**Ward service robot for isolation wards**

**Who needs it**
- Integrators that equip nuclear medicine wards. Patients there are radioactive for days, so every visit costs staff a dose.
- They need a self-driving robot that brings medicine, takes readings and lets doctor and patient talk by screen.
- 40 robots a year.

**What it does**
- Carries 3 kg of medicine, including a shielded pack of 80 × 60 × 105 mm, under lock, also without power.
- Takes blood pressure with no helper, on arms 260 to 380 mm round, held 0.8 to 1.05 m above the floor. Also takes temperature and dose rate.
- Shows a picture of at least 20 inches.
- Runs 6 h at a mean 100 W and recharges itself within 8 h.

**Where it goes**
- At most 700 mm wide, 620 deep, 1,500 high and 65 kg.
- Turns on the spot within a 900 mm circle.
- At least 0.7 m/s; ramps of 1 in 12; door sills of 10 mm.
- Indoors, IP20, wiped daily with disinfectant. Spills stay out of the electronics.

**Safety**
- Stays upright under a push of 15 % of its weight at its highest point, from any side, empty or loaded (IEC 60601-1).
- Takes 100 N from a patient leaning on the cuff, and 100 N on the open medicine door.
- Frees the arm within 180 s under any single fault (IEC 80601-2-30).
- Sees people and obstacles ahead. Staff can stop it by hand and push it aside, even switched off.

**What it must fit**
- The ward's dock: two contacts, one above the other, 24 mm apart, their middle 127.5 mm above the floor, with an infrared beacon between them. It charges 24 V batteries at 5 A.

**Who builds it**
- A small service-robot workshop. No moulds that need long runs; two fitters build each robot.

# The design

### What the ward asks of the base

The push test sets the base and the 900 mm circle sets the wheels. I plan for 55 kg, 58 kg loaded. A 1 in 12 ramp then pulls back with 58 × 9.81 × 0.083 = 47 N. The push is set at 82 N, just over 15 % of 55 kg, at 1,355 mm.

| Choice | Taken | Other way | Why it loses |
|---|---|---|---|
| Drive axle | across the middle, castors at four corners | 160 mm further back | the cuff's mouth swings at √(298² + 407²) = 504 mm, a 1,010 mm circle |
| What is sprung | the two driven wheels | the castors | the body pitches as it brakes; 1° shifts the laser plane 87 mm at 5 m |
| Base | about 540 mm across | 480 mm | tips at about 13 % of its weight |
| Cuff | open tunnel for the arm | wrap-round cuff | one free hand can't wrap it, so a nurse must come in |
| Large covers | vacuum-formed ABS | hand-laid glass fibre | too many hours for two fitters |

### Staying upright

Ten 35 mm acetal rollers stand 2 mm clear of the floor, 238 to 252 mm from the centre. They catch the robot when it leans.

The worst forward lean comes when the sprung wheels have dropped 10 mm and the front rollers touch: 12 mm over 227 mm, or 3°. With the mass centre estimated at 377 mm high and 8 mm behind the axle, the lever left is 215 mm against a push 1,373 mm up. That is 15.7 % of the weight. Rearward it is 15.4 %. This is thin, so battery, driver and motors all sit under the deck.

### Wheels, grip and castors

- **Motor.** Gearless 170 mm hub motors give 4 N·m each: 2 × 4 / 0.085 = 94 N, twice the ramp's 47 N. At 540°/s they run 0.8 m/s. Their spring-applied brakes also hold 4 N·m each.
- **Suspension.** Each milled carrier slides on two hardened 12 mm posts. Two springs press it down with 62 N, and the wheel unit weighs 42 N. Both tyres carry 208 N and pull about 125 N at a friction of 0.6. With the wheels fully dropped, 100 N is left.
- **Castors.** They carry about 330 N and touch at least 137 mm from the axle. They hold the body level against 50 N·m forward and 41 N·m rearward. Rated torque asks 94 × 0.377 = 35 N·m. Skidding tyres would ask 47 N·m, so the driver is capped at rated torque when it starts forward or brakes while backing.
- **Sills.** From rest, the front rollers must lift about 140 N over a 10 mm edge, which takes some 210 N of push. The tyres don't have it, so the robot must arrive rolling. Backing at 0.1 m/s is too slow for that, so it crosses sills forward only. If it is stopped at a sill, the controller backs it off for a run-up. Halfway across, the rollers or castors already over leave it little room to back, so that stop is to be tested too. The buyer is asked whether sills without room for that may get 1 in 12 wedges, 120 mm long.

### Column, neck and monitor

Two 40 × 40 slotted profiles join the 6 mm deck to the 6 mm console frame, with gussets at both ends. Converter, computer and fan hang behind them on one tray. The monitor stands on a 50 × 25 × 2 steel tube. At the tube's 25 mm cable hole, the push gives 82 × 0.53 = 43 N·m on 1,440 mm³, or 30 MPa against 235.

The laser scanner looks out of a slot 266 to 294 mm high, clear over 250°. Ten sonars sit in the band below. A switching edge covers 60° to each side of the front. From 0.8 m/s rated torque stops the robot in 0.8² × 58 / (2 × 94) = 0.20 m, or 0.40 m down a 1 in 12 ramp. The edge gives only 9 mm, so the controller must brake for what scanner and sonars see, before it touches.

Two more edges cover 14° to 70° to each side of the rear. Their inner ends lie 278 × cos 14° = 270 mm behind the axle, so the charging strips, at 275 mm, still reach the dock first. The controller backs at no more than 0.1 m/s. From there rated torque stops 58 kg in 0.1² × 58 / (2 × 94) = 3 mm on the level, and in 6 mm down a 1 in 12 ramp, where 47 N are left. The edges are 9 mm thick, but each 10 ms of delay adds 1 mm, so this stop is to be tested.

### Cuff without a helper

The 140 mm bore is 440 mm round. The forearm passes through the drum, and the elbow lies in an open trough behind. A pump fills a bladder sleeve; a valve that opens without power empties it. A separate guard with its own processor, sensor and valve cuts the pump and dumps the air at 300 mmHg, after 150 s, or at a touch of the call button. A mechanical relief valve backs it up.

With a single hose to the cuff, one kink would shut the air in, as both valves would lie behind it. So the guard's valve, its sensor and the relief valve have their own hose and their own port on the bladder, which takes a sleeve made to order. At 150 s the guard opens both valves. Round the thinnest arm, 83 mm thick, the bladder can swell out to the drum's 187 mm wall and hold 2.8 l. To fall from 300 to 15 mmHg, where the arm counts as free, it lets out 2.8 × 285 / 760 = 1.05 l. Five 2.5 mm bores in line, with nipple and valve counted as such, still pass 0.076 l/s at the last 15 mmHg. Even at that pace either hose frees the arm in 1.05 / 0.076 = 14 s.

A 100 N lean at the mouth acts 69 mm ahead of the front feet. The rear pair, 90 mm behind, holds 77 N.

The drum's lip laps the console's cut-outs on one bead of sealant, and a spout drains the trough through the floor. The bead must be cut and renewed whenever the drum is lifted.

### Medicine in the flank

The console's top takes spills, so the door is a flap in the right flank. Its room is 94 × 70 × 122 mm. A spring-return solenoid bolt keeps it locked without power.

The open lid rests on two beaks. A hand at its edge gives 100 × 92 / 9 = 1.0 kN on the pair, less than 25 MPa in the nylon. It may rock the robot onto its side roller: 13 N·m past the roller, against 136 N·m holding it down.

### How 40 a year are made

| Pieces | Material | Process and what it asks |
|---|---|---|
| Chassis plate, ring, apron, lugs | S235 | laser, roll, weld, powder coat; tabs locate the lugs |
| Neck tube, foot, monitor plate | S235 | saw or laser, powder coat; tube and foot are welded |
| Battery tray, straps | S235 | laser, bend, zinc |
| Deck, console frame, electronics tray | 5052 | laser; deck and frame are tapped, the tray is bent |
| Wheel carriers | 6061 | milled; both bush seats bored in one set-up |
| Axle caps | 6061 | laser, drill |
| Spacer and shoulder posts, stays | 6061 | turned bar |
| Guide posts | hardened shaft | ends turned and tapped |
| Uprights | 6063 | sawn profile |
| Rollers; restrictors | acetal; brass | turned |
| Skirt, shoulder, column shells, panel, console hood and tub | ABS | vacuum formed, routed, painted; the skirt leans 3° to leave its tool, the hood 1.2° from a hollow one |
| Slot baffle and roof | ABS | cut; the baffle is bent hot |
| Drum, rings, pod, medicine box and lid, centre block, arch, bosses, hem blocks, charging block | PA12 | powder printed, no tool |
| Air tank and cross, camera holder, thermometer cup | resin | resin printed |
| Springs; charging strips | spring steel; brass | coiled; laser, nickel |
| Band, upstand, washers; gasket, pads | rubber; foam | cut from sheet |
| Two circuit boards | FR4 | etched, soldered |

Bought: motors, castors, ball bushes, battery, driver, controller, computer, converter, sensors, displays, thermometer, cuff sleeve, pump, valves, latch and switches.

### Power and leads

The battery holds 24 × 30 = 720 Wh. With a tenth kept back, 648 Wh last 6.5 h at 100 W. The stop button's three contacts drop the drive relay, the driver's torque and the cuff's air supply. A held button opens the brakes straight from the battery.

Leads rise through the deck and run up beside the profiles; the monitor's two pass through the neck, in and out by grommets. Each wheel lead has a slack loop.

### Assembly and service

Base first, then deck with uprights, electronics, shoulder, console floor, hood, cuff, neck, monitor and covers. The ball bushes are bonded into each carrier while it stands on its posts, so they take the posts' true spacing. The rear shell comes off with four screws. The battery leaves from below, so changing it needs a stand.

### Check against the brief

The model that follows doesn't yet have the changes asked for here. Those to the rollers, the chassis openings, the gap round the scanner, the gap between the rear edges and the stair sensing hold up its release, and so do the sills until the run-up is tested and the buyer has answered.

| Target | Verdict |
|---|---|
| 700 × 620 × 1,500 mm | met: 620 × 553 × 1,355, lid shut |
| 65 kg | met by estimate: 55 kg; to be weighed |
| 900 mm circle | met: 780 mm |
| 0.7 m/s; 1 in 12 | met: 0.8 m/s; 94 N of drive for 47 N |
| 10 mm sill | missed from rest and when backing; rolling forward at about 0.3 m/s or more, to be tested |
| 15 % push | empty: just met on paper fore and aft, in doubt on the diagonals, to be tested. Loaded: missed on the front diagonals, at an estimated 14 %; all rollers must stand more than 14 mm further out (1 % of 1,373 mm, which spares nothing for the estimated mass centre) on a wider base, the exact reach to be worked out for every direction and tested loaded |
| 3 kg, pack size, lock | met: 80 × 60 × 105 in 94 × 70 × 122 mm; 30 × 94 / 8 = 350 N·mm on the floor's 127 mm³ is 3 MPa; spring bolt |
| Arm size and height | met: sleeve for 230 to 430 mm (asked: 260 to 380), mouth at 925 mm (800 to 1,050); the reading itself is to be tested |
| Temperature, dose rate | hand-held thermometer and built-in detector are fitted; their readings are to be tested, the dose rate also with a radioactive pack aboard |
| 100 N on cuff and on lid | to be tested |
| Arm free in 180 s | 150 + 14 = 164 s on paper, with either hose kinked; this and other faults are to be tested |
| 20 inch picture; talk by screen | met: 23.6; camera, microphone and speakers are fitted, the talk itself is to be tested |
| 6 h; recharge in 8 h | 6.5 h and 30 / 5 = 6 h on paper; to be tested. The pack must be changed once it holds under 600 / (24 × 0.9) = 27.8 Ah. To recharge in 8 h the robot may draw (5 − 30 / 8) × 24 = 30 W, so computer and monitor must sleep at the dock |
| IP20, disinfectant, spills | missed as drawn: vent slots are 6 mm wide, under IP20's 12.5, but the 28 mm openings in the chassis beside the wheel carriers need covers. The cuff's drain drips onto the scanner slot's rim, so the open 1.25 mm gap round the scanner needs a seal; paint and seals to be tested |
| Sees ahead | to be tested, from beyond the 0.40 m it may need to stop |
| Stop, push aside | met: stop button and brake release at the rear; the 3 Ah kept back open the 0.7 A brakes for 4 h. The force to push it is to be measured |
| Dock | met: strips 24 mm apart at 127.5 mm, receiver between them |
| 40 a year, two fitters | no long-run moulds; build hours to be tested |

Between the rear edges 135 mm stay bare, as the charging strips have to lead there, and there is no sensor for stairs. It backs slowly, but that and its map won't keep people safe: before release it needs a way to feel a leg at the strips that still lets it dock, perhaps a sprung charging block with a switch, and drop sensors front and rear that see further than its braking distance.

design.py (build123d, millimetres) builds the pieces and their assembly, and ends with product, the parts list, where each made piece names the folder of its shop programs. Its other words: bodies: what moves as one, the first standing still; joins: how the copies of a body hold; joints: a tree, each at 0 in the pose drawn; after: joints that move first; holds_by: the pair that keeps a setting, or hand, or load; stops: copies that meet at the end of a range; rolls: how it runs on the floor; springs: their two ends; cables: drawn only; order: each copy with the way it comes from, and how far; show: about six seconds of the product at work; along: threaded on before the wire is fixed; carries: the load of its use; yearly: how many are made in a year; spec: the ratings, loads, sizes and flows of such a product; turn: leaves its place by turning; drives: what moves each axis; tools: tool points with their payload. Part 1 of 5:

FILE: design.py
"""Ward service robot: a two-wheel base, a flared column, a console with cuff and medicine box, and a monitor."""

import functools
import math

from build123d import *


# Formed shells
WALL = 3.5  # ABS after forming
BOND = 0.1  # glue line
SLIP = 0.25  # play on each side of what goes into a printed seat
SEAM = 1  # between the column's halves

# Bell: the outline of base and column, two tangent arcs under an upright line
BASE_R, BELL_Z, SHOULDER_ARC, FLARE_ARC, BELL_ANGLE = 270, 140, 210, 690, 32
COLUMN_R = BASE_R - (SHOULDER_ARC + FLARE_ARC) * (1 - math.cos(math.radians(BELL_ANGLE)))
WAIST_Z = BELL_Z + (SHOULDER_ARC + FLARE_ARC) * math.sin(math.radians(BELL_ANGLE))
COLUMN_TOP = 759
SKIRT_Z, SKIRT_TOP, SKIRT_R, SKIRT_DRAFT, SKIRT_EDGE, SKIRT_OPENING = 42, 109, 270.5, 3, 12, 524  # the wall leans in to leave its raised tool
SKIRT_SCREWS = (-174, -105, 105, 174)  # degrees from the front, clear of the switching edges
BUMPER_Z, BUMPER_H, BUMPER_T, BUMPER_ARC, BUMPER_LEAD = 80, 28, 9, 120, 23
REAR_EDGES, REAR_EDGE_ARC = (-138, 138), 56  # they leave the middle free, so that the charging strips reach the dock first
EDGE_LEADS = (BUMPER_LEAD, *REAR_EDGES)
SHOULDER_Z, SHOULDER_EDGE, BELT_TOP, BELT_PROUD = 146, 8, 184, 0.4  # the belt ends in a fine step round the shoulder
BAND_T, BAND_H, BAND_ARC = 5, 36, 332
BAND_Z = (SKIRT_TOP + SHOULDER_Z) / 2
SONAR_D, SONAR_PAIRS, SONAR_SPLIT = 16, (-40, 0, 40), 2.9
SONAR_HOLE, SONAR_SEAT = SONAR_D + 1.5, SONAR_D - 0.8  # in the steel ring and in the rubber band
REAR_SONAR_PAIRS = (-160, 160)  # they watch the way when it backs
SONAR_ANGLES = [a + s * SONAR_SPLIT for a in SONAR_PAIRS + REAR_SONAR_PAIRS for s in (-1, 1)]
SLOT_Z, SLOT_TOP, SCANNER_Y, SCANNER_D = 266, 294, -191, 70
SCANNER_HOLE, SCANNER_TOP = SCANNER_D + 2.5, SLOT_TOP - 2
CHIN_Y, CHIN_Z, CHIN_R, CHIN_ARC, CHIN_BLEND = -163, 195, 99, 153, 20
BROW_Y, BROW_Z, BROW_R, BROW_BLEND = -167, 287, 62, 14
BAFFLE_Y, BAFFLE_T, BAFFLE_BEND, BAFFLE_ANGLE, BAFFLE_LEG, BAFFLE_RAKE = -141, 3, 30, 35, 249, 19
BAFFLE_EYE, BAFFLE_EYE_AT = 9, 190  # the dark hole near each end of the slot
SHOULDER_WELL = (0, 75, 264, 210, 45)  # x, y, length, width, corner radius
SHOULDER_POSTS = [(s * x, y) for x, y in ((45, -70), (150, 85)) for s in (-1, 1)]
PANEL_W, PANEL_Z = 184, 362
PANEL_LAP, PANEL_LAND, PANEL_INSET = 12, 80, WALL + 0.16  # under the skin by the shell's wall and the glue
DEPTH_Z, DEPTH_Y, DEPTH_SLOT, DEPTH_BAR = 603, -123, (136, 28), (116, 18, 9)
DEPTH_LENSES = ((20, 7), (6, 5), (-4, 6), (-28, 5))  # height from the middle, diameter
VENT_L, VENT_W, VENT_PITCH, VENTS = 80, 6, 12, 6

# Console
CONSOLE_Z, HOOD_Z, HOOD_TOP, HOOD_DRAFT, HOOD_EDGE = 762, 768, 915, 1.2, 14  # the flanks lean out at the rim to leave their hollow tool
HOOD_BEVEL = 2  # round the rim; the wall leaves room for no more
WING_R, WING_Y, FRONT_Y, FRONT_CORNER = 306, -165, -238, 65
TAIL_X, TAIL_Y, TAIL_CORNER, TAIL_BLEND = 158, 184, 35, 60
DISH_X, DISH_Y, DISH_ARC, DISH_DEPTH, DISH_RIM, DISH_SLEW = 194, -58, 115, 15, 25, 5
ARCH_FOOT, ARCH_HEAD, ARCH_TOP, ARCH_ROUND, ARCH_DEPTH, ARCH_BEVEL = 126, 70, 830, 70, 9, 7
ARCH_FLANGE, ARCH_WALL = 9, 2.5
BADGE_D, BADGE_Z, PORT, PORT_Z = 30, 793, (12, 4), 814
BADGE_HOLE = 25
TUB_H, TUB_INSET, TUB_EDGE, TUB_DRAFT, TUB_WELL, TUB_NOTCH = 9, 5, 8, 3, 240, (150, 17)
BLOCK_W, BLOCK_Y, BLOCK_REAR, BLOCK_Z, BLOCK_TOP, BLOCK_EDGE, BLOCK_SLOPE = 140, -253, -56, 841, 930, 19, 3
BLOCK_FLANK, BLOCK_CORNER, BLOCK_ROUND, BLOCK_SLOT, BLOCK_SLOT_Z = 14, 28, 10, (14, 3), 848
READER_Z, READER, READER_SUNK, READER_FUNNEL = 895, (21, 21, 8), 5, ((54, 32), (30, 24))
DIMPLE_R, DIMPLE_AT = 128, (0, BLOCK_Y - 62, BLOCK_TOP + 98)
READER_LEAD, BLOCK_WALL, BLOCK_NOSE = 10, 3, 45
BLOCK_SCREWS = [(-25, -175), (25, -175)]
CUP_X, CUP_Y, CUP_D, CUP_RIM, CUP_COLLAR = 148, 72, 36, 6, (30, 23)
CUP_DEPTH, CUP_WALL = 45, 2.5
THERMOMETER_FACE = (48, 28, -13, 100)  # the face plate's length and width, the floor of its seam, and its height
TOP_LINE, TOP_LINE_DEPTH = (103, -13, 52, 3, 1.5), 0.6  # the fine line between pod and forearm rest
DRUM_X, DRUM_Y, DRUM_Z, DRUM_TILT, DRUM_D, DRUM_L, DRUM_WALL = -200, -255, 925, 7, 194, 190, 3.5
DRUM_PLAY, DRUM_HEEL, RING_L, MOUTH_D, CUFF_D, CUFF_OUTER = 1, 10, 14, 152, 140, 170
RING_ROUND, MOUTH_L, DRUM_BLEND, SLIT_DROP = 6, 22, 6, 18
RING_NOTCH, RING_NOTCH_AT = 4, 205  # the small notch in the white ring's rim, and its angle from the right
BAYONET, BAYONET_LUG, BAYONET_TURN = (90, 210, 330), (2, 3, 10), 15  # lugs round the spigot; their height, length and arc
ELBOW_D, ELBOW_RISE, ELBOW_SLEW, ELBOW_FLOOR = 142, 10, 15, 841  # an open trough behind the drum, and the floor of its notch in the hood
LIP_GAP, LIP_T, LIP_LAP, LIP_HEM = 0.8, 1.6, 6, 880  # the drum's lip on its bed of sealant round the hood's cut-outs, and its level edge on the wing's outer side
LIP_TIE = (30, 36)  # solid corner under the lip
DRAIN_AT, DRAIN, DRAIN_WALL = (DRUM_X, -74), (18, 6), 2.5  # from the drum's lowest point through the console's floor
DRAIN_SLOT = (*DRAIN_AT, *[size + 2 * (DRAIN_WALL + DRUM_PLAY) for size in DRAIN[::-1]], 6)
COUPLING, COUPLING_R, NIPPLE = (8, 10, 3, 4.5, 10), 80.5, (4, 5)  # body, flange and its height, hose tail and its length; the sleeve's nipple
CUFF_KEY, RING_SPIGOT, CRADLE_H, CRADLE_WEB, HOSE_ANGLES = (4, 4.6), 8, 72, (3, 60), (-35, -60)  # the pump's hose and the guard's
DRUM_FEET = [(DRUM_X + s * 38, y) for y in (-195, -105) for s in (-1, 1)] + [(DRUM_X - 18, 0)]  # four under the barrel and one under the elbow
ELBOW_Y = DRUM_Y + DRUM_L * math.cos(math.radians(DRUM_TILT))
ELBOW_Z = DRUM_Z - DRUM_L * math.sin(math.radians(DRUM_TILT))
ELBOW_R = ELBOW_D / 2 + DRUM_WALL
ELBOW_NOTCH = (-12, 70, 2 * (ELBOW_R + DRUM_PLAY + 12), 200, 12)  # along the trough from the drum's rear wall
POD_W, POD_Y, POD_SLOPE, POD_FACE, POD_TOP, POD_WALL, POD_EDGE = 186, 2, 39, 152, 1030, 2.5, 7
POD_FOOT, POD_FOOT_T, POD_BLEND = 7, 1, 6
POD_GLASS, POD_GLASS_AT, POD_LENS_AT, POD_MIC = (160, 94), 55, 128, (-50, 122)
POD_GLASS_R, POD_GLASS_SUNK, LENS_D, LENS_COLLAR, MIC_HOLE = 6, 1.2, 22, (16, 13.5, 2), 3
POD_WELL, POD_PAD, POD_LEDGE, DISPLAY = (0, 96, 150, 134, 12), 6, (166, 90, 3.5), (148, 76, 8)
LENS_SUNK = 13.5
UPSTAND = (3, 1.5, 5)  # round the pod's well: wall at the sides, at front and back, and height
POD_SCREWS = (-70, -25)  # along the neck from the monitor's lower edge
HOOD_BOSS_X, HOOD_BOSS_REACH = (190, 105), 25  # front and rear
HOOD_SCREWS = [(s * x, y) for x, y in zip(HOOD_BOSS_X, (FRONT_Y + HOOD_BOSS_REACH, TAIL_Y - HOOD_BOSS_REACH)) for s in (-1, 1)]
ANTENNA, ANTENNA_X, ANTENNA_Z = (14, 50, 1), 42, 862
SWITCH_X, SWITCH_Z, STOP_HOLE, SWITCH_D, SWITCH_HOLE = 80, 850, 22.3, 19, 19.2
RELEASE_Z, RELEASE_HEAD, RELEASE_BUTTON, RELEASE_DEEP, RELEASE_TRAVEL = 882, (22, 2), (14.5, 2.8), (16, 30, 7), 2.5  # held in, it opens the brakes; depth of thread, block and tabs

# Medicine box; x runs outward from the centre of the wings' arc
BOX_SLEW, BOX_W, BOX_TOP, LID_R, LID_W, LID_TOP = 14, 132, 880, 310, 120, 875
BOX_BACK, BOX_SEAT, BOX_MOUTH, BOX_SHIFT, BOX_FLOOR, BOX_ROOF, BOX_WALL, BEZEL_WALL = 165, 290, 94, -6, 797, 867, 2.5, 3  # the room lies aside of the latch
GASKET_T, GASKET_FITTED, GASKET_W = 5, 3.7, 3.5  # squeezed by 26 %, it presses on the lid with 6 N
HINGE_X, HINGE_Z, KNUCKLE_R, KNUCKLE_W, HINGE_PIN, LID_OPEN = 305, 783, 5, 40, (3, 70), 100
KNUCKLE_PLAY, CHEEK_R, BEAK, PIN_HOLE = 0.3, 5.5, (9, 3, 8), 2.9  # beak: reach from the hinge, depth at tip and root
CHEEK_END, PIN_SOCKET = 41, 3.2  # the cheeks reach past the pin: one hole is blind and the other is plugged, so it can't be driven out
LATCH_X, LATCH_Z, LATCH_BOLT, LATCH_STROKE, LATCH_TIP, LATCH_CASE = 268, 845, 6, 6, 51, (18, 27, 16)
BOX_CORNER, PILOT, PULL_R = 6, 2.3, 27
KEEPER, KEEPER_Y, KEEPER_SLOT = (7, 13, 6.4), 49.5, (8, 28)  # reach past the bolt, height, thickness; its slot in the bezel
KEEPER_LEAD_IN = 1.5  # more than the hinge's play, so that the keeper always meets the bolt's bevel
REED_AT, REED, MAGNET = (52, 870), (5, 20), (5, 3)  # tells that the lid is shut
LATCH_Y = KEEPER_Y + KEEPER[2] + 1.6  # the case's near face
BOX_FEET = [(185, -30), (185, 30), (272, -30), (272, 30)]

# Monitor and neck
SCREEN_W, SCREEN_H, SCREEN_Y, SCREEN_Z, SCREEN_TILT, PICTURE = 545, 325, 118, 1037, 12, (521, 293)
SCREEN_RIM, SCREEN_T, VESA = 16, 38, 100  # VESA MIS-D 100, M4
SCREEN_EYE, SCREEN_EYE_SUNK = (-144, 7, 9, 4, 2), 0.6  # the small window in the lower bezel
SCREEN_TAB, SCREEN_TAB_H = (126, -SCREEN_RIM / 2, 20, 8, 4), 3  # the key under the lower edge
LCD, BEZEL_T = (535, 307, 10), 1.5
PLATE_T, NECK_W, NECK_D, NECK_WALL, NECK_BOLTS = 5, 50, 25, 2, 60
NECK_S = SCREEN_T + PLATE_T + NECK_D / 2  # behind the monitor's face
NECK_TOP = SCREEN_H / 2 + 50
NECK_INLET, NECK_OUTLET, LEAD_HOLE = -205, 22, 8  # cable holes
GROMMET, EDGE_TRIM = (25, 19, 31), (1, 2.5)  # grommet: hole, bore and flange; trim: wall and lip
FOOT, FOOT_Y, FOOT_HOLES = (100, 66, 6), 115, (76, 46)

# Swivel castor as sold
CASTOR_D = 50  # wheel diameter
CASTOR_W = 20  # tread width
CASTOR_H = 70  # total height, floor to plate top
CASTOR_PL = 60  # plate length
CASTOR_PW = 60  # plate width
CASTOR_PT = 2  # plate thickness
CASTOR_HX = 48  # bolt holes apart, along the plate's length
CASTOR_HY = 48  # bolt holes apart, along its width
CASTOR_HOLE = 6.2  # bolt hole
CASTOR_OFF = 23  # axle behind the swivel axis
CASTOR_HUB = 25  # hub length, between the fork's legs
CASTOR_AXLE = 6  # axle bolt
CASTOR_T = 2  # fork sheet thickness
CASTOR_RACE = 40  # diameter of the swivel bearing
CASTOR_RH = 8  # height of the swivel bearing

# Stop button as sold
STOP_D = 22  # threaded body in the hole
STOP_COLLAR = 29.5  # collar diameter
STOP_COLLAR_H = 11  # collar height
STOP_HEAD = 40  # mushroom head diameter
STOP_HEAD_H = 19  # head height
STOP_RISE = 39  # head's top above the panel, without a key
STOP_TRAVEL = 5  # travel to the latch
STOP_KEY_D = 0  # lock barrel in the head, 0 for twist release
STOP_PANEL = 2  # panel thickness that it is drawn for
STOP_MAX_PANEL = 5  # thickest panel
STOP_NUT = 29  # fixing ring diameter
STOP_NUT_H = 6  # fixing ring height
STOP_DEEP = 47  # depth behind the panel's front, without solder tabs
STOP_BLOCK_W = 10  # width of one contact block
STOP_BLOCK_L = 38  # length of the contact blocks
STOP_BLOCKS = 3  # contact blocks side by side
STOP_SCREW = 5.5  # head of a terminal screw, turned from behind (0: solder tabs)
STOP_TERM_W = 0  # solder tab's width (0: screw terminals)
STOP_TERM_T = 0  # solder tab's thickness
STOP_TERM_L = 0  # solder tab's length

# Running gear
WHEEL_D, WHEEL_W, TRACK, AXLE_D, AXLE_FLATS, TRAVEL = 170, 46, 400, 16, 13, 10
CASTOR_X, CASTOR_Y = 105, 160  # as far from the axle as their swing between the rollers allows
CHASSIS_Z, CHASSIS_T, RING_R, RING_T, RING_TOP, RING_GAP = CASTOR_H, 4, 264, 2, 152, 0.2
CHASSIS_TOP = CHASSIS_Z + CHASSIS_T
APRON_R, APRON_T, APRON_Z, APRON_SEAM = 260, 1.5, 20, 180  # wide enough to hide the front rollers, with its seam at the rear
DECK_Z, DECK_T, DECK_R, POST_D, POST_CIRCLE = 200, 6, 245, 16, 235
DECK_TOP = DECK_Z + DECK_T
GUIDE_D, GUIDE_X, GUIDE_Y, STOP_WASHER_T = 12, 155, 48, 4
SPIGOT_HOLE, SPIGOT_PLAY, SPIGOT_L, GUIDE_BOLT_L = 9, 0.03, 3.5, 12  # the guide posts stand in reamed holes at both ends
BUSH, BUSH_SEAT, BUSH_LIP, SHIM = (21, 57), 21.1, (16, 2), (21, 15, 1)  # ball bush LM12LUU, its bore, the lip under it, and the spring's seat on it
CARRIER_T, CARRIER_L, CARRIER_KEEL, CAP_T, CAP_BOLTS, CAP_NIP, BUFFER_H = 30, 128, 52, 10, 34, 0.3, 30
CARRIER_TOP = DECK_Z - BUFFER_H - TRAVEL - WHEEL_D / 2  # above the axle
CARRIER_WING = CHASSIS_TOP + STOP_WASHER_T + TRAVEL - WHEEL_D / 2
BUSH_Z = WHEEL_D / 2 + CARRIER_WING + BUSH_LIP[1]
SPRING_D, SPRING_WIRE, SPRING_COILS, SPRING_FREE = 20, 1.6, 10, 81  # 31 N each as fitted: the tyres carry 38 % of the weight, and the castors stay down when it brakes
SPRING_Z = BUSH_Z + BUSH[1] + SHIM[2]
POSTS = [(POST_CIRCLE * math.sin(math.radians(a)), -POST_CIRCLE * math.cos(math.radians(a))) for a in (0, 55, 125, 180, -125, -55)]
GUIDES = [(s * GUIDE_X, t * GUIDE_Y) for s in (-1, 1) for t in (-1, 1)]
CASTORS = [(s * CASTOR_X, t * CASTOR_Y) for s in (-1, 1) for t in (-1, 1)]

ROLLERS = [(s * x, y) for x, y in ((71, -227), (166, -170), (252, 0), (177, 177), (76, 236)) for s in (-1, 1)]
ROLLER_D, ROLLER_W, ROLLER_EDGE, ROLLER_GAP, ROLLER_PLAY, ROLLER_WELL = 35, 20, 1, 2, 0.1, 17
ROLLER_Z = ROLLER_GAP + ROLLER_D / 2
PIVOT, PIVOT_HEAD, PIVOT_THREAD, PIVOT_NECK = (10, 12), (16, 7), (8, 13), (6.25, 2.8)  # shoulder screw ISO 7379; each a diameter and a length
LUG_T, LUG_R, LUG_ROOT, LUG_TAB, LUG_PLAY = 10, 8, 32, 12, 0.2
PIVOT_WAYS = [math.copysign(1, -x if y < 0 else x) for x, y in ROLLERS]  # the front screws go in from the middle, so the apron is whole there
LUGS = [(x - s * (ROLLER_W / 2 + ROLLER_PLAY + LUG_T / 2), y) for (x, y), s in zip(ROLLERS, PIVOT_WAYS)]
LUG_SLOTS = [(x, y - math.copysign(LUG_ROOT / 2 - LUG_R, y), LUG_T + LUG_PLAY, LUG_TAB + LUG_PLAY) for x, y in LUGS]
APRON_NOTCHES, APRON_NOTCH_ARC, APRON_NOTCH_H = [s * a for a in (90, 135, 159) for s in (-1, 1)], 14, 20

# Frame and equipment
BATTERY, BATTERY_TRAY_T, BATTERY_LIP, STRAP_T, STRAP_W, STRAP_Y, STRAP_X = (180, 230, 110), 2, 20, 2.5, 25, 50, 108
HATCH, EAR_Y, STRAP_PAD_L, FOAM_T, FOAM_FITTED = (0, 0, 184, 244, 3), 85, 160, 6, 4  # the battery goes in and out from below
BATTERY_SOCKETS, BATTERY_SOCKET = [(-45, 100), (45, 100)], (20, 12, 4)  # power and data, on its top under the deck's window
DRIVER_Y, DRIVER, DRIVER_HOLES = -168, (150, 88, 32), (140, 60)
POWER_Y, POWER_BOARD, CUFF_BOARD_AT, CUFF_BOARD, BOARD_T, BOARD_MARGIN = 166, (150, 84), (18, -62), (100, 60), 1.6, 5
STANDOFF_H, STANDOFF_STUD = 8, 4
CHARGE_BLOCK, CHARGE_WINDOW, CHARGE_STRIP, CHARGE_PITCH, CHARGE_STUDS, CHARGE_SCREWS = (126, 36), (84, 35), (80, 9, 3), 24, 56, 11.5
CHARGE_FACE, CHARGE_EAR, CHARGE_DEEP, SLEEVE_D, RECEIVER_D = 272, 5, 12, 6, 10
WASHER, SPRING_WASHER = (7, 3.2, 0.5), (6.2, 3.1, 0.8)  # M3
FUSE_BOX_AT, FUSE_BOX = (-110, 122), (100, 40, 30)
CONTROLLER_AT, CONTROLLER, DETECTOR_AT, DETECTOR, SCANNER_HOLES = (125, -105), (100, 70, 26), (-110, -110), (100, 40, 30), 44
DECK_WINDOW, DECK_SLOT, KEY_HOLE = (0, 148, 170, 136, 20), (0, -134, 64, 28, 12), 8  # over the power board and the battery's sockets, for leads, and over the driver's screws
PROFILE, UPRIGHT_X, PROFILE_LIP, PROFILE_CORE, UPRIGHT_THREAD = 40, 70, 4.5, 6.8, 25  # 40 x 40, slot 8
SLOT_NUT_SIZE, SLOT_NUT_RIB, SLOT_NUT_BALL = (13.5, 22, 6.4), (7.8, 1.2), (3.5, 1.3)  # the sprung ball holds it in an upright slot
GUSSET, GUSSET_T, GUSSET_HOLE = (38, 40), 4, 22  # width and leg, wall, holes from the corner
FRAME_Z, FRAME_T, FRAME_INSET, FRAME_SLOT = CONSOLE_Z + WALL, 6, 14, (0, 54, 150, 36, 12)
FRAME_TOP = FRAME_Z + FRAME_T
TRAY_W, TRAY_T, TRAY_TOP, TRAY_FOOT, TRAY_FEET, TRAY_SCREWS = 244, 2, 756, 28, (104, 38), (330, 598, 690)
TRAY_Y = PROFILE / 2 + TRAY_T
TRAY_WINDOW, TRAY_WINDOW_Z = (70, 26, 10), TRAY_SCREWS[:2]
TIE_HOLES, TIE_HOLE = [(s * x, z) for s in (-1, 1) for x in (97, 110) for z in (420, 570)], 5  # the looms are tied here
CONVERTER_Z, CONVERTER, COMPUTER_Z, COMPUTER, UNIT_HOLES = 262, (160, 80, 38), 480, (180, 180, 48), (75, 50)
FAN_Z, FAN, FAN_T, FAN_HOLES, FAN_BORE = 682, 80, 25, 71.5, 76
BOSS_X, BOSS_Z, STAY_Z, STAY_D = 110, (632, 730), (625, 742), 10
SHELL_BOSS, HOOD_BOSS = (8, 56, 24), (26, 38)  # round the screw, depth and height; width and height
HEM_ANGLES, HEM_Z, HEM_BLOCK = (-125, 125), 285, (24, 196, 28)  # screws through the rear shell's hem; the block's width, inner radius and height
SPEAKERS, SPEAKER, SPEAKER_HOLES = [(-55, -178), (55, -178)], 52, 42
PUMP_AT, TANK_AT, VALVE_AT, GUARD_VALVE_AT, TANK, AIR_Z, AIR_FEET = (-130, -70), (-76, -75), (-118, -165), (0, -174), (26, 50, 26), 19, 38
PUMP, PUMP_FEET, RELIEF, RELIEF_SOCKET, VALVE_PORT = (32, 65), 46, (12, 20), 12, 25

# Holes
CLEAR = {3: 3.4, 4: 4.5, 5: 5.5, 6: 6.6, 8: 9}
PITCH = {3: 0.5, 4: 0.7, 5: 0.8, 6: 1, 8: 1.25, 19: 1, 22: 1.5}
INSERT_D, INSERT_L, BOSS_R = 5, 6, 7  # M4 heat-set insert and the boss round it
GRIP = 0.09  # oversize of a bought plastic bush or plug
RIVET_HOLE, RIVET_HEAD, RIVET_BODY, RIVET_THREAD = 6, (9, 1), (5.9, 10), 4.5  # M4 blind rivet nut
CLINCH_HOLE, CLINCH_NUT = 8.75, (11, 4, 8.7, 0.9)  # M6 self-clinching nut: body and shank

UP, DOWN, FRONT, REAR, X_AXIS = [0, 0, 1], [0, 0, -1], [0, -1, 0], [0, 1, 0], [1, 0, 0]
LOW = (Align.CENTER, Align.CENTER, Align.MIN)
HIGH = (Align.CENTER, Align.CENTER, Align.MAX)


def sin(degrees):
    return math.sin(math.radians(degrees))


def cos(degrees):
    return math.cos(math.radians(degrees))


def tan(degrees):
    return math.tan(math.radians(degrees))


def grid(centre, pitch):
    """The four corners of a hole pattern."""
    return [(centre[0] + s * pitch[0] / 2, centre[1] + t * pitch[1] / 2) for s in (-1, 1) for t in (-1, 1)]


def pair(centre, pitch):
    """Two holes side by side along x."""
    return [(centre[0] + s * pitch / 2, centre[1]) for s in (-1, 1)]


def board_holes(centre, size):
    return grid(centre, (size[0] - 2 * BOARD_MARGIN, size[1] - 2 * BOARD_MARGIN))


def radial(angle, r, z):
    """A place on the base, so many degrees from the front: z points outward and y up."""
    return Location(Plane((r * sin(angle), -r * cos(angle), z), (cos(angle), sin(angle), 0), (sin(angle), -cos(angle), 0)))


def downward(x, y, z):
    return Location((x, y, z), (180, 0, 0))


def forward(x, y, z):
    return Location((x, y, z), (90, 0, 0))


def rearward(x, y, z):
    return Location((x, y, z), (-90, 0, 0))


def bell_radius(z, inset=0.0):
    """Radius of the bell at height z, so far under its skin."""
    if z >= WAIST_Z:
        return COLUMN_R - inset
    if z >= BELL_Z + (SHOULDER_ARC - inset) * sin(BELL_ANGLE):
        return COLUMN_R + FLARE_ARC - math.sqrt((FLARE_ARC + inset) ** 2 - (WAIST_Z - z) ** 2)
    return BASE_R - SHOULDER_ARC + math.sqrt((SHOULDER_ARC - inset) ** 2 - (z - BELL_Z) ** 2)


def skirt_radius(z):
    return SKIRT_R - (SKIRT_TOP - z) * tan(SKIRT_DRAFT)


DRUM = Location((DRUM_X, DRUM_Y, DRUM_Z), (90 - DRUM_TILT, 0, 0))  # z out of the mouth
ELBOW = Location((DRUM_X, ELBOW_Y, ELBOW_Z), (0, 0, ELBOW_SLEW))  # y along the trough
CUFF_PORTS = [Rot(0, 0, angle) * downward(COUPLING_R, 0, -DRUM_L) for angle in HOSE_ANGLES]  # in the drum's frame, z out of its rear wall
CUFF_PORT, GUARD_PORT = CUFF_PORTS
SCREEN = Location((0, SCREEN_Y, SCREEN_Z), (90 - SCREEN_TILT, 0, 0))  # z toward the viewer, y up the screen
POD = Location((0, POD_Y, HOOD_TOP), (POD_SLOPE, 0, 0))  # z out of the sloping face
FRONT_WALL = Location((0, FRONT_Y, HOOD_Z), (90 - HOOD_DRAFT, 0, 0))  # z out of the hood, y up from its rim
REAR_WALL = Location((0, TAIL_Y, HOOD_Z), (HOOD_DRAFT - 90, 0, 180))
BOX = Location((0, WING_Y, 0), (0, 0, BOX_SLEW))
FOOT_TOP = FRAME_TOP + FOOT[2]
NECK_FOOT = (FOOT_TOP - SCREEN_Z + NECK_S * sin(SCREEN_TILT)) / cos(SCREEN_TILT)  # the neck's lower end, along it
BOX_SCREWS = [tuple((BOX * Pos(x, y)).position)[:2] for x, y in BOX_FEET]
FLOOR_SCREWS = HOOD_SCREWS + DRUM_FEET + BOX_SCREWS
TUB_HEADS, TUB_HEAD_D = grid((0, FOOT_Y), FOOT_HOLES)[1::2], 14  # room for the neck's rear screws
SPEAKER_SLOTS = [(x, y + 10 * (k - 1.5), 36, VENT_W, VENT_W / 2) for x, y in SPEAKERS for k in range(4)]
VENT_SLOTS = [(0, FAN_Z + VENT_PITCH * (k - (VENTS - 1) / 2), VENT_L, VENT_W, VENT_W / 2) for k in range(VENTS)]
STAY_L = round(math.sqrt((COLUMN_R - WALL) ** 2 - (STAY_D / 2) ** 2) - TRAY_Y, 1)

# Worked-out sizes and hole patterns
LATCH_SCREWS = [(LATCH_X - LATCH_CASE[0] / 2 - 6, LATCH_Y + y) for y in (6, 18)]
MONITOR_PLATE_THREADS = [(0, s * NECK_BOLTS / 2) for s in (-1, 1)]
NECK_HOLES = [  # along the neck, side (degrees about it from the front), diameter
    *[(SCREEN_H / 2 + y, side, d) for _, y in MONITOR_PLATE_THREADS for side, d in ((0, CLEAR[5]), (180, 10))],  # the heads pass the rear wall
    *[(y, 180, RIVET_HOLE) for y in POD_SCREWS],
    *[(y, 0, GROMMET[0]) for y in (NECK_INLET, NECK_OUTLET)],
]
STRAP_SCREWS, EAR_SCREWS = (grid((0, 0), (2 * STRAP_X, 2 * y)) for y in (STRAP_Y, EAR_Y))
DRIVER_SCREWS = grid((0, DRIVER_Y), DRIVER_HOLES)
CASTOR_SCREWS = [hole for castor in CASTORS for hole in grid(castor, (CASTOR_HX, CASTOR_HY))]
POWER_SCREWS = board_holes((0, POWER_Y), POWER_BOARD) + [(0, POWER_Y + s * (POWER_BOARD[1] / 2 - BOARD_MARGIN)) for s in (-1, 1)]
CHASSIS_THREADS = {4: STRAP_SCREWS + EAR_SCREWS + DRIVER_SCREWS, 3: POWER_SCREWS}
UNIT_SCREWS = [*pair(CONTROLLER_AT, CONTROLLER[0] - 10), *pair(DETECTOR_AT, DETECTOR[0] - 10), *[(x, y) for y, x in pair(FUSE_BOX_AT[::-1], FUSE_BOX[0] - 10)]]
TRAY_FOOT_SCREWS, GUSSET_SCREWS = pair((0, TRAY_FEET[1]), 2 * TRAY_FEET[0]), pair((0, -PROFILE / 2 - GUSSET_HOLE), 2 * UPRIGHT_X)
DECK_HOLES = SHOULDER_POSTS + pair((0, SCANNER_Y), SCANNER_HOLES)
DECK_THREADS = {5: TRAY_FOOT_SCREWS + GUSSET_SCREWS, 4: UNIT_SCREWS}
AIR_SCREWS = pair(PUMP_AT, PUMP_FEET) + pair(TANK_AT, AIR_FEET) + pair(VALVE_AT, AIR_FEET) + pair(GUARD_VALVE_AT, AIR_FEET)
SPEAKER_SCREWS = [hole for at in SPEAKERS for hole in grid(at, (SPEAKER_HOLES, SPEAKER_HOLES))]
FRAME_THREADS = {3: AIR_SCREWS + SPEAKER_SCREWS + board_holes(CUFF_BOARD_AT, CUFF_BOARD), 5: GUSSET_SCREWS}
UPRIGHTS = pair((0, 0), 2 * UPRIGHT_X)
TRAY_UNIT_SCREWS = [*grid((0, CONVERTER_Z), UNIT_HOLES), *grid((0, COMPUTER_Z), (UNIT_HOLES[0],) * 2), *grid((0, FAN_Z), (FAN_HOLES,) * 2)]
BOSSES = [(s * BOSS_X, z) for s in (-1, 1) for z in BOSS_Z]
SLOT_NUTS = [(x, z) for x, _ in UPRIGHTS for z in TRAY_SCREWS]
SEAM_GAP = 0.1  # degrees left for the seam weld of a rolled ring
RING_NUTS = [(a, BUMPER_Z) for a in SKIRT_SCREWS] + [(180 + s * CHARGE_SCREWS, BAND_Z) for s in (-1, 1)]
BATTERY_TRAY_L = BATTERY[1] + 4 * BATTERY_TRAY_T  # outside, over the lips
STRAP_SPAN = BATTERY[0] + 1 + STRAP_T  # between the middles of the legs
STRAP_END, STRAP_H = STRAP_X + 12, BATTERY[2] - CHASSIS_T + FOAM_FITTED  # inside, over the chassis
TRAY_EARS = [(0, s * EAR_Y, 2 * STRAP_END, STRAP_W, 3) for s in (-1, 1)]
POST_CHAMFER = 0.5
SPACER_POST = (POST_D, DECK_Z - CHASSIS_TOP, 6)  # diameter, length, thread in both ends
GUIDE_POST, GUIDE_SPIGOT = (GUIDE_D, DECK_Z - CHASSIS_TOP, 6), (SPIGOT_HOLE - SPIGOT_PLAY, SPIGOT_L)
SHOULDER_POST = (STAY_D, SLOT_Z - WALL - DECK_TOP, 4)
REAR_STAY = (STAY_D, STAY_L, 4)
RESTRICTOR = (8, 6, 4.5, 10, 2.5, 1.5, 2)  # seat and its length, hose tail and its length, bore, orifice and its length
CARRIER_CORNER, AXLE_PLAY, LEAD_IN = 5, 0.1, 0.5
KEEL_Z = CAP_NIP - AXLE_FLATS / 2
FUSES, FUSE_PEG = [(-40, -5), (-22, -5)], 2.4  # blade fuse holders on the power board
AXLE_SHOULDER = GUIDE_X + CARRIER_T / 2 - TRACK / 2  # along the axle from the wheel's middle
AXLE_END = AXLE_SHOULDER - CARRIER_T - 6
HUB_D, HUB_BEARINGS = 134, (-21, 9)
SONAR_L = 22
CROSS_TAILS, CROSS_ARM, CROSS_SOCKET, CROSS_PITCH = ((4.5, 2.5), (3.2, 1.6)), 14, (8, 16), 10  # hose tails with their bores: for the air lines and for the sensors
HEM_SCREW = radial(0, bell_radius(HEM_Z), HEM_Z) * Rot(-math.degrees(math.asin((WAIST_Z - HEM_Z) / FLARE_ARC)), 0, 0)  # square to the flare
HEM_SCREWS = [Rot(0, 0, a) * HEM_SCREW for a in HEM_ANGLES]
STRIP_SCREWS = grid((0, 0), (CHARGE_STUDS, CHARGE_PITCH))
STOP, MAIN_SWITCH, RELEASE = (REAR_WALL * Pos(x, z - HOOD_Z) for x, z in ((-SWITCH_X, SWITCH_Z), (SWITCH_X, SWITCH_Z), (SWITCH_X, RELEASE_Z)))
LOCK_SCREW = Location((0, -DRUM_D / 2, -RING_L - RING_SPIGOT / 2), (90, 0, 0))  # under the drum, in its frame


# ---------------------------------------------------------------- the skin


def holes(places, d):
    """Cuts round holes in the open sketch."""
    with Locations(*places):
        Circle(d / 2, mode=Mode.SUBTRACT)


def windows(rows, mode=Mode.SUBTRACT):
    """Cuts rounded windows (x, y, length, width, radius) in the open sketch."""
    for x, y, length, width, radius in rows:
        with Locations((x, y)):
            RectangleRounded(length, width, radius, mode=mode)


def slots(rows):
    """Adds round-ended slots, given as for windows, to the open sketch."""
    for x, y, length, width, _ in rows:
        with Locations((x, y)):
            SlotOverall(length, width)


@functools.cache
def bell(inset, z0, z1):
    """The solid bell between two heights, so far under its skin."""
    hub, arc = BASE_R - SHOULDER_ARC, SHOULDER_ARC - inset
    low = (hub + arc * cos(-5), BELL_Z + arc * sin(-5))
    turn = (hub + arc * cos(BELL_ANGLE), BELL_Z + arc * sin(BELL_ANGLE))
    waist, top = (COLUMN_R - inset, WAIST_Z), COLUMN_TOP + 60
    with BuildPart() as solid:
        with BuildSketch(Plane.XZ):
            with BuildLine():
                RadiusArc(low, turn, -arc)
                RadiusArc(turn, waist, FLARE_ARC + inset)
                Polyline(waist, (waist[0], top), (0, top), (0, low[1]), low)
            make_face()
            with Locations((0, z0)):
                Rectangle(2 * BASE_R, z1 - z0, align=Align.MIN, mode=Mode.INTERSECT)
        revolve(axis=Axis.Z)
    return solid.part.rotate(Axis.Z, 90)


@functools.cache
def skirt_body(inset, top):
    floor, lean = SKIRT_Z + inset, inset / cos(SKIRT_DRAFT)
    with BuildPart() as solid:
        with BuildSketch(Plane.XZ) as section:
            Polygon((0, floor), (skirt_radius(floor) - lean, floor), (skirt_radius(top) - lean, top), (0, top), align=None)
            fillet(section.vertices().group_by(Axis.Y)[0].sort_by(Axis.X)[-1], SKIRT_EDGE - inset)
        revolve(axis=Axis.Z)
    return solid.part


@functools.cache
def shoulder_body(inset, z0):
    """The dome up to the floor of the scanner slot, with the chin under the scanner."""
    top = SLOT_Z - inset
    with BuildPart() as solid:
        add(bell(inset, z0, top + CHIN_BLEND))
        with BuildSketch(Plane((0, CHIN_Y, CHIN_Z), (0, 1, 0), (1, 0, 0))):
            with Locations((CHIN_R - CHIN_ARC, 0)):
                Circle(CHIN_ARC - inset)
            with Locations((0, -15)):
                Rectangle(CHIN_ARC, top + CHIN_BLEND - CHIN_Z + 15, align=Align.MIN, mode=Mode.INTERSECT)
        revolve(axis=Axis((0, CHIN_Y, 0), (0, 0, 1)))
        fillet(solid.edges().filter_by(GeomType.BSPLINE), CHIN_BLEND + inset)
        split(bisect_by=Plane.XY.offset(top), keep=Keep.BOTTOM)
        fillet(solid.faces().sort_by(Axis.Z)[-1].edges(), SHOULDER_EDGE - inset)
        add(bell(inset - BELT_PROUD, z0, BELT_TOP - inset / 2))
    return solid.part


@functools.cache
def column_body(inset, z0, z1):
    """The column with the brow over the scanner."""
    with BuildPart() as solid:
        add(bell(inset, z0, z1))
        with Locations(Location((0, BROW_Y, BROW_Z), (0, 0, 90))):
            Sphere(BROW_R - inset)
        split(bisect_by=Plane.XY.offset(z0))
        fillet([e for e in solid.edges().filter_by(GeomType.BSPLINE) if e.center().Y < BROW_Y], BROW_BLEND + inset)
    return solid.part


def panel_outline(lap):
    """The shield, seen from the front."""
    with BuildSketch() as shield:
        with Locations((0, PANEL_Z - lap)):
            SlotOverall(2 * COLUMN_TOP, PANEL_W + 2 * lap, rotation=90, align=(Align.MIN, Align.CENTER))
    return shield.sketch


def console_plan(inset, notched=False):
    """The console from above: round wings behind a straight front, and a tail under the neck."""
    root = WING_Y + math.sqrt(WING_R**2 - TAIL_X**2)
    with BuildSketch() as plan:
        with BuildLine():
            Polyline((-WING_R, WING_Y), (-WING_R, FRONT_Y), (WING_R, FRONT_Y), (WING_R, WING_Y))
            RadiusArc((WING_R, WING_Y), (TAIL_X, root), -WING_R)
            Polyline((TAIL_X, root), (TAIL_X, TAIL_Y), (-TAIL_X, TAIL_Y), (-TAIL_X, root))
            RadiusArc((-TAIL_X, root), (-WING_R, WING_Y), -WING_R)
        make_face()
        for y, radius in ((FRONT_Y, FRONT_CORNER), (TAIL_Y, TAIL_CORNER), (root, TAIL_BLEND)):
            fillet(plan.vertices().filter_by_position(Axis.Y, y - 0.01, y + 0.01), radius)
        if notched:  # steps back behind the arch
            half, depth = TUB_NOTCH
            Polygon((-half - 30, FRONT_Y), (half + 30, FRONT_Y), (half, FRONT_Y + depth), (-half, FRONT_Y + depth), align=None, mode=Mode.SUBTRACT)
            fillet([v for v in plan.vertices() if abs(v.X) < half + 31 and v.Y < 0], 30)
        if inset:
            offset(amount=-inset)
    return plan.sketch


@functools.cache
def dish_body(inset):
    """The forearm rest in the right wing: a trough with a round end and a soft rim."""
    rise = DISH_ARC + DISH_RIM - DISH_DEPTH
    half = math.sqrt((DISH_ARC + DISH_RIM) ** 2 - rise**2)
    share = (DISH_ARC + inset) / (DISH_ARC + DISH_RIM)
    turn = (half * share, DISH_ARC - DISH_DEPTH - rise * share)
    with BuildPart() as solid:
        with BuildSketch(Plane.XZ) as section:
            with BuildLine():
                RadiusArc((0, -DISH_DEPTH - inset), turn, -DISH_ARC - inset)
                RadiusArc(turn, (half, -inset), DISH_RIM - inset)
                Polyline((half, -inset), (half, 10), (0, 10), (0, -DISH_DEPTH - inset))
            make_face()
        revolve(axis=Axis.Z, revolution_arc=180)
        extrude(solid.faces().filter_by(Plane.XZ), amount=WING_R)
    return solid.part.moved(Location((DISH_X, DISH_Y, HOOD_TOP), (0, 0, DISH_SLEW)))


@functools.cache
def hood_body(inset, z0):
    with BuildPart() as solid:
        with BuildSketch(Plane.XY.offset(z0)):
            add(console_plan(inset / cos(HOOD_DRAFT) + (z0 - HOOD_Z) * tan(HOOD_DRAFT)))
        extrude(amount=HOOD_TOP - inset - z0, taper=HOOD_DRAFT)
        add(dish_body(inset), mode=Mode.SUBTRACT)
        walls = [e for f in solid.faces() if 0 < f.normal_at().Z < 0.1 for e in f.edges()]
        fillet([e for e in walls if e.bounding_box().min.Z > HOOD_TOP - 2 * DISH_DEPTH], HOOD_EDGE - inset)
    return solid.part


@functools.cache
def tub_body(inset, top):
    with BuildPart() as solid:
        with BuildSketch(Plane.XY.offset(top)):
            add(console_plan(TUB_INSET + inset / cos(TUB_DRAFT) + (CONSOLE_Z + TUB_H - top) * tan(TUB_DRAFT), True))
        extrude(amount=CONSOLE_Z + inset - top, taper=TUB_DRAFT)
        fillet(solid.faces().sort_by(Axis.Z)[0].edges(), TUB_EDGE - inset)
    return solid.part


def arch_outline(grow):
    """The arch in the console's front, with y as the height; it runs out below the hood's rim."""
    slope = (ARCH_TOP - HOOD_Z) / (ARCH_FOOT - ARCH_HEAD)
    head = ARCH_HEAD + grow * (math.hypot(1, slope) - 1) / slope
    top, low = ARCH_TOP + grow, HOOD_Z - 20
    foot = head + (top - low) / slope
    with BuildSketch() as arch:
        Polygon((-foot, low), (foot, low), (head, top), (-head, top), align=None)
        fillet(arch.vertices().group_by(Axis.Y)[-1], ARCH_ROUND + grow)
    return arch.sketch


def drum_saddle():
    """The hood's cut-out for the drum: half round, open upward."""
    r = DRUM_D / 2 + DRUM_PLAY
    with BuildPart() as saddle:
        with BuildSketch():
            Circle(r)
            Rectangle(2 * r, r, align=(Align.CENTER, Align.MIN))
        extrude(amount=-DRUM_L - DRUM_PLAY)
        fillet(saddle.faces().sort_by(Axis.Z)[0].edges().sort_by(Axis.Y)[:-1], DRUM_HEEL)
    return saddle.part.moved(DRUM)


def elbow_notch(grow):
    """The hood's cut-out for the elbow's trough, open upward and through the wing's rear wall."""
    x, y, width, length, radius = ELBOW_NOTCH
    with BuildPart() as notch:
        with BuildSketch(Plane(ELBOW * Pos(x, y, ELBOW_FLOOR - grow - ELBOW_Z))):
            RectangleRounded(width + 2 * grow, length + 2 * grow, radius + grow)
        extrude(amount=ELBOW_D)
    return notch.part


def elbow_body(r):
    """The trough's round bed: it starts at the drum's rear hole and rises toward the wing's edge."""
    with BuildPart() as solid:
        with BuildSketch(Plane.YZ):
            SlotCenterToCenter(2 * DRUM_L, 2 * r)
            split(bisect_by=Plane.XZ)
        revolve(axis=Axis.Y)
    return solid.part.moved(ELBOW * Rot(ELBOW_RISE, 0, 0) * Pos(0, DRUM_L, 0))


# ---------------------------------------------------------------- formed shells


def make_skirt():
    with BuildPart() as skirt:
        add(skirt_body(0, SKIRT_TOP))
        add(skirt_body(WALL, SKIRT_TOP + 5), mode=Mode.SUBTRACT)
        Cylinder(SKIRT_OPENING / 2, SKIRT_TOP, align=LOW, mode=Mode.SUBTRACT)
        with Locations(*[radial(a, RING_R, BUMPER_Z) for a in (*SKIRT_SCREWS, *EDGE_LEADS)]):
            Cylinder(CLEAR[4] / 2, 20, mode=Mode.SUBTRACT)
    return skirt.part


def make_shoulder():
    with BuildPart() as shoulder:
        add(shoulder_body(0, SHOULDER_Z))
        add(shoulder_body(WALL, SHOULDER_Z - 5), mode=Mode.SUBTRACT)
        with BuildSketch(Plane.XY.offset(SLOT_Z + 1)):
            windows([SHOULDER_WELL], Mode.ADD)
            with Locations((0, SCANNER_Y)):
                Circle(SCANNER_HOLE / 2)
            with Locations(*SHOULDER_POSTS):
                Circle(CLEAR[4] / 2)
        extrude(amount=-8, mode=Mode.SUBTRACT)
    return shoulder.part


def make_front_shell():
    with BuildPart() as shell:
        add(column_body(0, SLOT_TOP - 12, COLUMN_TOP))
        add(column_body(WALL, SLOT_TOP - 14, COLUMN_TOP + 5), mode=Mode.SUBTRACT)
        split(bisect_by=Plane.XY.offset(SLOT_TOP))
        split(bisect_by=Plane.XZ.offset(SEAM / 2))
        with BuildSketch(Plane.XZ):
            add(panel_outline(0))
        extrude(amount=BASE_R, mode=Mode.SUBTRACT)
    return shell.part


def make_rear_shell():
    with BuildPart() as shell:
        add(bell(0, SLOT_Z + SEAM, COLUMN_TOP))
        add(bell(WALL, SLOT_Z - 5, COLUMN_TOP + 5), mode=Mode.SUBTRACT)
        split(bisect_by=Plane.XZ.offset(-SEAM / 2), keep=Keep.BOTTOM)
        with BuildSketch(Plane.XZ):
            slots(VENT_SLOTS)
            with Locations(*[(0, z) for z in STAY_Z]):
                Circle(CLEAR[4] / 2)
        extrude(amount=-BASE_R, mode=Mode.SUBTRACT)
        with Locations(*HEM_SCREWS):
            Cylinder(CLEAR[4] / 2, 3 * WALL, mode=Mode.SUBTRACT)
    return shell.part


def make_front_panel():
    with BuildPart() as panel:
        add(bell(PANEL_INSET, PANEL_Z - 20, COLUMN_TOP))
        add(bell(PANEL_INSET + WALL, PANEL_Z - 25, COLUMN_TOP + 5), mode=Mode.SUBTRACT)
        with BuildSketch(Plane.XZ):
            add(panel_outline(PANEL_LAP))
            with Locations((0, DEPTH_Z)):
                SlotOverall(*DEPTH_SLOT, rotation=90, mode=Mode.SUBTRACT)
        extrude(amount=BASE_R, mode=Mode.INTERSECT)
        split(bisect_by=Plane.XZ.offset(PANEL_LAND))  # flat lands on which it lies for routing
    return panel.part


def hood_openings():
    with BuildSketch() as openings:
        windows([POD_WELL], Mode.ADD)
        with Locations((CUP_X, CUP_Y)):
            Circle(CUP_D / 2 + BOND)
    return openings.sketch


def make_hood():
    with BuildPart() as hood:
        add(hood_body(0, HOOD_Z))
        chamfer(hood.faces().sort_by(Axis.Z)[0].edges(), HOOD_BEVEL)
        add(hood_body(WALL, HOOD_Z - 5), mode=Mode.SUBTRACT)
        add(drum_saddle(), mode=Mode.SUBTRACT)
        add(elbow_notch(0), mode=Mode.SUBTRACT)
        with BuildSketch(Plane.XY.offset(HOOD_TOP)):
            slots([TOP_LINE])
        extrude(amount=-TOP_LINE_DEPTH, mode=Mode.SUBTRACT)
        with BuildSketch(Plane.XY.offset(HOOD_TOP + 1)):
            add(hood_openings())
            with Locations(*BLOCK_SCREWS):
                Circle(CLEAR[4] / 2)
        extrude(amount=-9, mode=Mode.SUBTRACT)
        with BuildSketch(Plane.XZ.offset(-FRONT_Y + 5)):
            add(arch_outline(0))
            with Locations((0, READER_Z)):
                Circle(READER_LEAD / 2)
        extrude(amount=-20, mode=Mode.SUBTRACT)
        with Locations(BOX * Pos(WING_R, 0, BOX_TOP)):
            Box(50, BOX_W, BOX_TOP - CONSOLE_Z, align=HIGH, mode=Mode.SUBTRACT)
        for place, d in ((STOP, STOP_HOLE), (MAIN_SWITCH, SWITCH_HOLE), (RELEASE, SWITCH_HOLE)):
            with Locations(place):
                Cylinder(d / 2, 12, mode=Mode.SUBTRACT)
    return hood.part


def tub_openings():
    with BuildSketch() as openings:
        Circle(TUB_WELL / 2)
        with Locations(*TUB_HEADS):
            Circle(TUB_HEAD_D / 2)
        slots(SPEAKER_SLOTS)
        windows([DRAIN_SLOT], Mode.ADD)
    return openings.sketch


def make_tub():
    with BuildPart() as tub:
        add(tub_body(0, CONSOLE_Z + TUB_H))
        add(tub_body(WALL, CONSOLE_Z + TUB_H + 5), mode=Mode.SUBTRACT)
        with BuildSketch(Plane.XY.offset(CONSOLE_Z - 1)):
            add(tub_openings())
            with Locations(*FLOOR_SCREWS):
                Circle(CLEAR[4] / 2)
        extrude(amount=WALL + 2, mode=Mode.SUBTRACT)
    return tub.part


# ---------------------------------------------------------------- printed covers and fittings


def insert_holes(places):
    """Blind holes for heat-set inserts, sunk against each place's z."""
    with Locations(*places):
        Cylinder(INSERT_D / 2, INSERT_L + 3, align=HIGH, mode=Mode.SUBTRACT)


def make_arch():
    """The sunk field behind the hood's arch; it lies on the front wall's plane, y up from the rim."""
    back = -WALL - BOND
    with BuildPart() as arch:
        with BuildSketch(Plane((0, -HOOD_Z, back))):
            add(arch_outline(ARCH_FLANGE))  # glue flange
        extrude(amount=-ARCH_WALL)
        with BuildSketch(Plane((0, -HOOD_Z, back))):
            add(arch_outline(ARCH_WALL))
        extrude(amount=-ARCH_DEPTH - ARCH_WALL)
        for grow, z in ((0, back), (-ARCH_BEVEL, back - ARCH_DEPTH)):
            with BuildSketch(Plane((0, -HOOD_Z, z))):
                add(arch_outline(grow))
        loft(mode=Mode.SUBTRACT)
        split(bisect_by=Plane.XZ, keep=Keep.BOTTOM)
        with Locations((0, BADGE_Z - HOOD_Z, back)):
            Cylinder(BADGE_HOLE / 2, 40, mode=Mode.SUBTRACT)
        with BuildSketch(Plane((0, PORT_Z - HOOD_Z, back))):
            SlotOverall(*PORT)  # sound port
        extrude(amount=-20, mode=Mode.SUBTRACT)
    return arch.part

def outer_rim(solid):
    """The edges round the block's face, which looks forward and up."""
    face = [f for f in solid.faces() if abs(f.center().X) < 1 and f.normal_at().dot(Vector(0, -1, 1)) > 0.9]
    return [e for f in face for e in f.edges() if sum(e in other.edges() for other in face) == 1]


def block_body(inset):
    """A soft pad over the console's front edge, whose flanks slope down to the hood all round."""
    front, rear, low, top = BLOCK_Y + inset, BLOCK_REAR - inset, BLOCK_Z + inset, BLOCK_TOP - inset
    with BuildPart() as solid:
        with BuildSketch(Plane.YZ) as side:
            Polygon((front, low), (rear, low), (rear, top - (rear - front) * tan(BLOCK_SLOPE)), (front, top), align=None)
            fillet(side.vertices().sort_by(Axis.Y)[-1], BLOCK_EDGE - inset)
        extrude(amount=BLOCK_W / 2 - inset, both=True)
        with BuildSketch(Plane.XZ.offset(-front)):
            with Locations((0, low)):
                RectangleRounded(BLOCK_W - 2 * inset, BLOCK_W, BLOCK_CORNER - inset, align=(Align.CENTER, Align.MIN))
        extrude(amount=front - rear, mode=Mode.INTERSECT)
        fillet([e for e in solid.edges().filter_by(Axis.Z) if e.center().Y > rear - 1], BLOCK_CORNER - inset)
        chamfer(outer_rim(solid), BLOCK_FLANK - inset * (2 - math.sqrt(2)))
        fillet(outer_rim(solid), BLOCK_ROUND - inset)
    return solid.part


def make_centre_block():
    """The grey saddle over the console's front edge, with the reader's window."""
    with BuildPart() as block:
        add(block_body(0))
        with BuildSketch(Plane.YZ) as hood:
            top = HOOD_TOP + BOND
            Polygon((FRONT_Y - BOND, HOOD_Z), (0, HOOD_Z), (0, top), (FRONT_Y - BOND + (top - HOOD_Z) * tan(HOOD_DRAFT), top), align=None)
            fillet(hood.vertices().group_by(Axis.Y)[-1].sort_by(Axis.X)[0], HOOD_EDGE + BOND)
        extrude(amount=BLOCK_W, both=True, mode=Mode.SUBTRACT)
        with BuildPart(mode=Mode.SUBTRACT):  # hollow behind the nose
            add(block_body(BLOCK_WALL))
            split(bisect_by=Plane.XZ.offset(-FRONT_Y - BLOCK_NOSE), keep=Keep.BOTTOM)
        with Locations(Location(DIMPLE_AT, (0, 0, 90))):
            Sphere(DIMPLE_R, mode=Mode.SUBTRACT)  # thumb dimple
        for size, y in zip(READER_FUNNEL, (BLOCK_Y - 1, BLOCK_Y + READER_SUNK)):
            with BuildSketch(Plane(forward(0, y, READER_Z))):
                RectangleRounded(*size, 3)
        loft(mode=Mode.SUBTRACT)
        with Locations(forward(0, BLOCK_Y, READER_Z)):
            Box(READER[0] + 2 * SLIP, READER[1] + 2 * SLIP, READER_SUNK + READER[2], align=HIGH, mode=Mode.SUBTRACT)
            Cylinder(READER_LEAD / 2, 50, mode=Mode.SUBTRACT)
        with BuildSketch(Plane(forward(0, FRONT_Y - BLOCK_WALL, BLOCK_SLOT_Z))):
            SlotOverall(*BLOCK_SLOT)  # the small slot under the reader
        extrude(amount=BLOCK_FLANK, mode=Mode.SUBTRACT)
        with Locations(*[(x, y, HOOD_TOP) for x, y in BLOCK_SCREWS]):
            Cylinder(BOSS_R, INSERT_L + 3, align=LOW)  # bosses that the screws draw onto the hood
            Cylinder(INSERT_D / 2, INSERT_L + 1, align=LOW, mode=Mode.SUBTRACT)
    return block.part


def pod_body(inset, z0):
    """The wedge under the monitor: a sloping face, and a back that leans with the neck."""
    def lean(s, z):
        return SCREEN_Y + (z - SCREEN_Z) * tan(SCREEN_TILT) + s / cos(SCREEN_TILT), z

    def slope(z):
        return POD_Y + (z - HOOD_TOP) / tan(POD_SLOPE) + inset / sin(POD_SLOPE), z

    knee = HOOD_TOP + POD_FACE * sin(POD_SLOPE) - inset * 0.4
    top, back = POD_TOP - inset, NECK_S + NECK_D / 2 + POD_PAD - inset
    brow = (slope(knee)[0] + (top - knee) * tan(SCREEN_TILT), top)
    with BuildPart() as solid:
        with BuildSketch(Plane.YZ) as side:
            Polygon(slope(z0), lean(back, z0), lean(back, top), brow, slope(knee), align=None)
            fillet(side.vertices().sort_by(Axis.Y)[2], POD_EDGE + inset)
            fillet(side.vertices().group_by(Axis.Y)[-1], POD_EDGE + 1 - inset)
        extrude(amount=POD_W / 2 - inset, both=True)
        fillet([e for f in solid.faces().filter_by(Axis.X) for e in f.edges() if e.center().Z > z0 + 1], POD_EDGE - inset)
    return solid.part


def make_pod():
    neck_back = -NECK_S - NECK_D / 2
    with BuildPart() as pod:
        add(pod_body(0, HOOD_TOP))
        with BuildSketch(Plane.XY.offset(HOOD_TOP)):  # the foot, which blends it into the hood's top
            with Locations((0, POD_Y - POD_FOOT)):
                RectangleRounded(POD_W + 2 * POD_FOOT, TAIL_Y, POD_EDGE + POD_FOOT, align=(Align.CENTER, Align.MIN))
        extrude(amount=POD_FOOT_T)
        fillet(pod.faces().filter_by(Plane.XY).sort_by(Axis.Z)[1].inner_wires()[0].edges(), POD_BLEND)
        split(bisect_by=Plane(SCREEN * Pos(0, 0, neck_back - POD_PAD)))
        add(pod_body(POD_WALL, HOOD_TOP - 2), mode=Mode.SUBTRACT)
        with Locations(POD * Pos(0, POD_GLASS_AT, -1)):
            Box(*POD_LEDGE, align=HIGH)  # ledge behind the glass
        with BuildSketch(Plane(POD * Pos(0, POD_GLASS_AT))):
            RectangleRounded(POD_GLASS[0] + 2 * SLIP, POD_GLASS[1] + 2 * SLIP, POD_GLASS_R)
        extrude(amount=-POD_GLASS_SUNK, mode=Mode.SUBTRACT)
        with Locations(POD * Pos(0, POD_GLASS_AT + 2)):
            Box(DISPLAY[0] + 1, DISPLAY[1] + 1, 2 * DISPLAY[2], mode=Mode.SUBTRACT)
        with Locations(POD * Pos(0, POD_LENS_AT)):
            Cone(*LENS_COLLAR, align=LOW)  # collar round the lens
            Cylinder(LENS_D / 2 + POD_WALL, LENS_SUNK + POD_WALL, align=HIGH)  # the camera's seat
            Cylinder(LENS_D / 2 + SLIP, 2 * LENS_SUNK, mode=Mode.SUBTRACT)
            Cylinder(LENS_D / 2 - 3, 2 * LENS_SUNK, align=HIGH, mode=Mode.SUBTRACT)
        with Locations(POD * Pos(*POD_MIC)):
            Cylinder(MIC_HOLE / 2, 8, mode=Mode.SUBTRACT)
        with Locations(*[SCREEN * Pos(0, y, neck_back - RIVET_HEAD[1]) for y in POD_SCREWS]):
            Cylinder(BOSS_R, POD_PAD - 2, align=HIGH)  # pads on the neck's rivet nuts
            Cylinder(CLEAR[4] / 2, 10, align=HIGH, mode=Mode.SUBTRACT)
        with BuildSketch(Plane(SCREEN * rearward(0, -12, -NECK_S))):
            RectangleRounded(NECK_W + 1, NECK_D + 1, 3)
        extrude(amount=30, mode=Mode.SUBTRACT)
    return pod.part


def make_pod_upstand():
    """Glued round the pod's well: it keeps out what runs under the pod's foot."""
    (*_, length, width, radius), (side, end, height) = POD_WELL, UPSTAND
    with BuildPart() as upstand:
        with BuildSketch():
            RectangleRounded(length + 2 * side, width + 2 * end, radius + end)
            RectangleRounded(length, width, radius, mode=Mode.SUBTRACT)
        extrude(amount=height)
    return upstand.part


def spigot_sector(height, length, start, arc, lift=0.0):
    """A piece of a ring that stands so high over the drum's bore, from the spigot's end forward."""
    with BuildPart(mode=Mode.PRIVATE) as sector:
        with BuildSketch(Plane.XZ.rotated((0, 0, start))):
            with Locations((DRUM_D / 2 - DRUM_WALL - 1, lift - RING_L - RING_SPIGOT)):
                Rectangle(height + 1, length, align=Align.MIN)
        revolve(axis=Axis.Z, revolution_arc=arc)
    return sector.part


def drum_barrel(inset, front):
    """In the drum's own place, from so far behind the mouth to its rounded heel."""
    with BuildPart() as barrel:
        with Locations((0, 0, -front)):
            Cylinder(DRUM_D / 2 - inset, DRUM_L - inset - front, rotation=(0, 0, -90), align=HIGH)
        fillet(barrel.edges().sort_by(Axis.Z)[0], DRUM_HEEL - inset)
    return barrel.part.moved(DRUM)
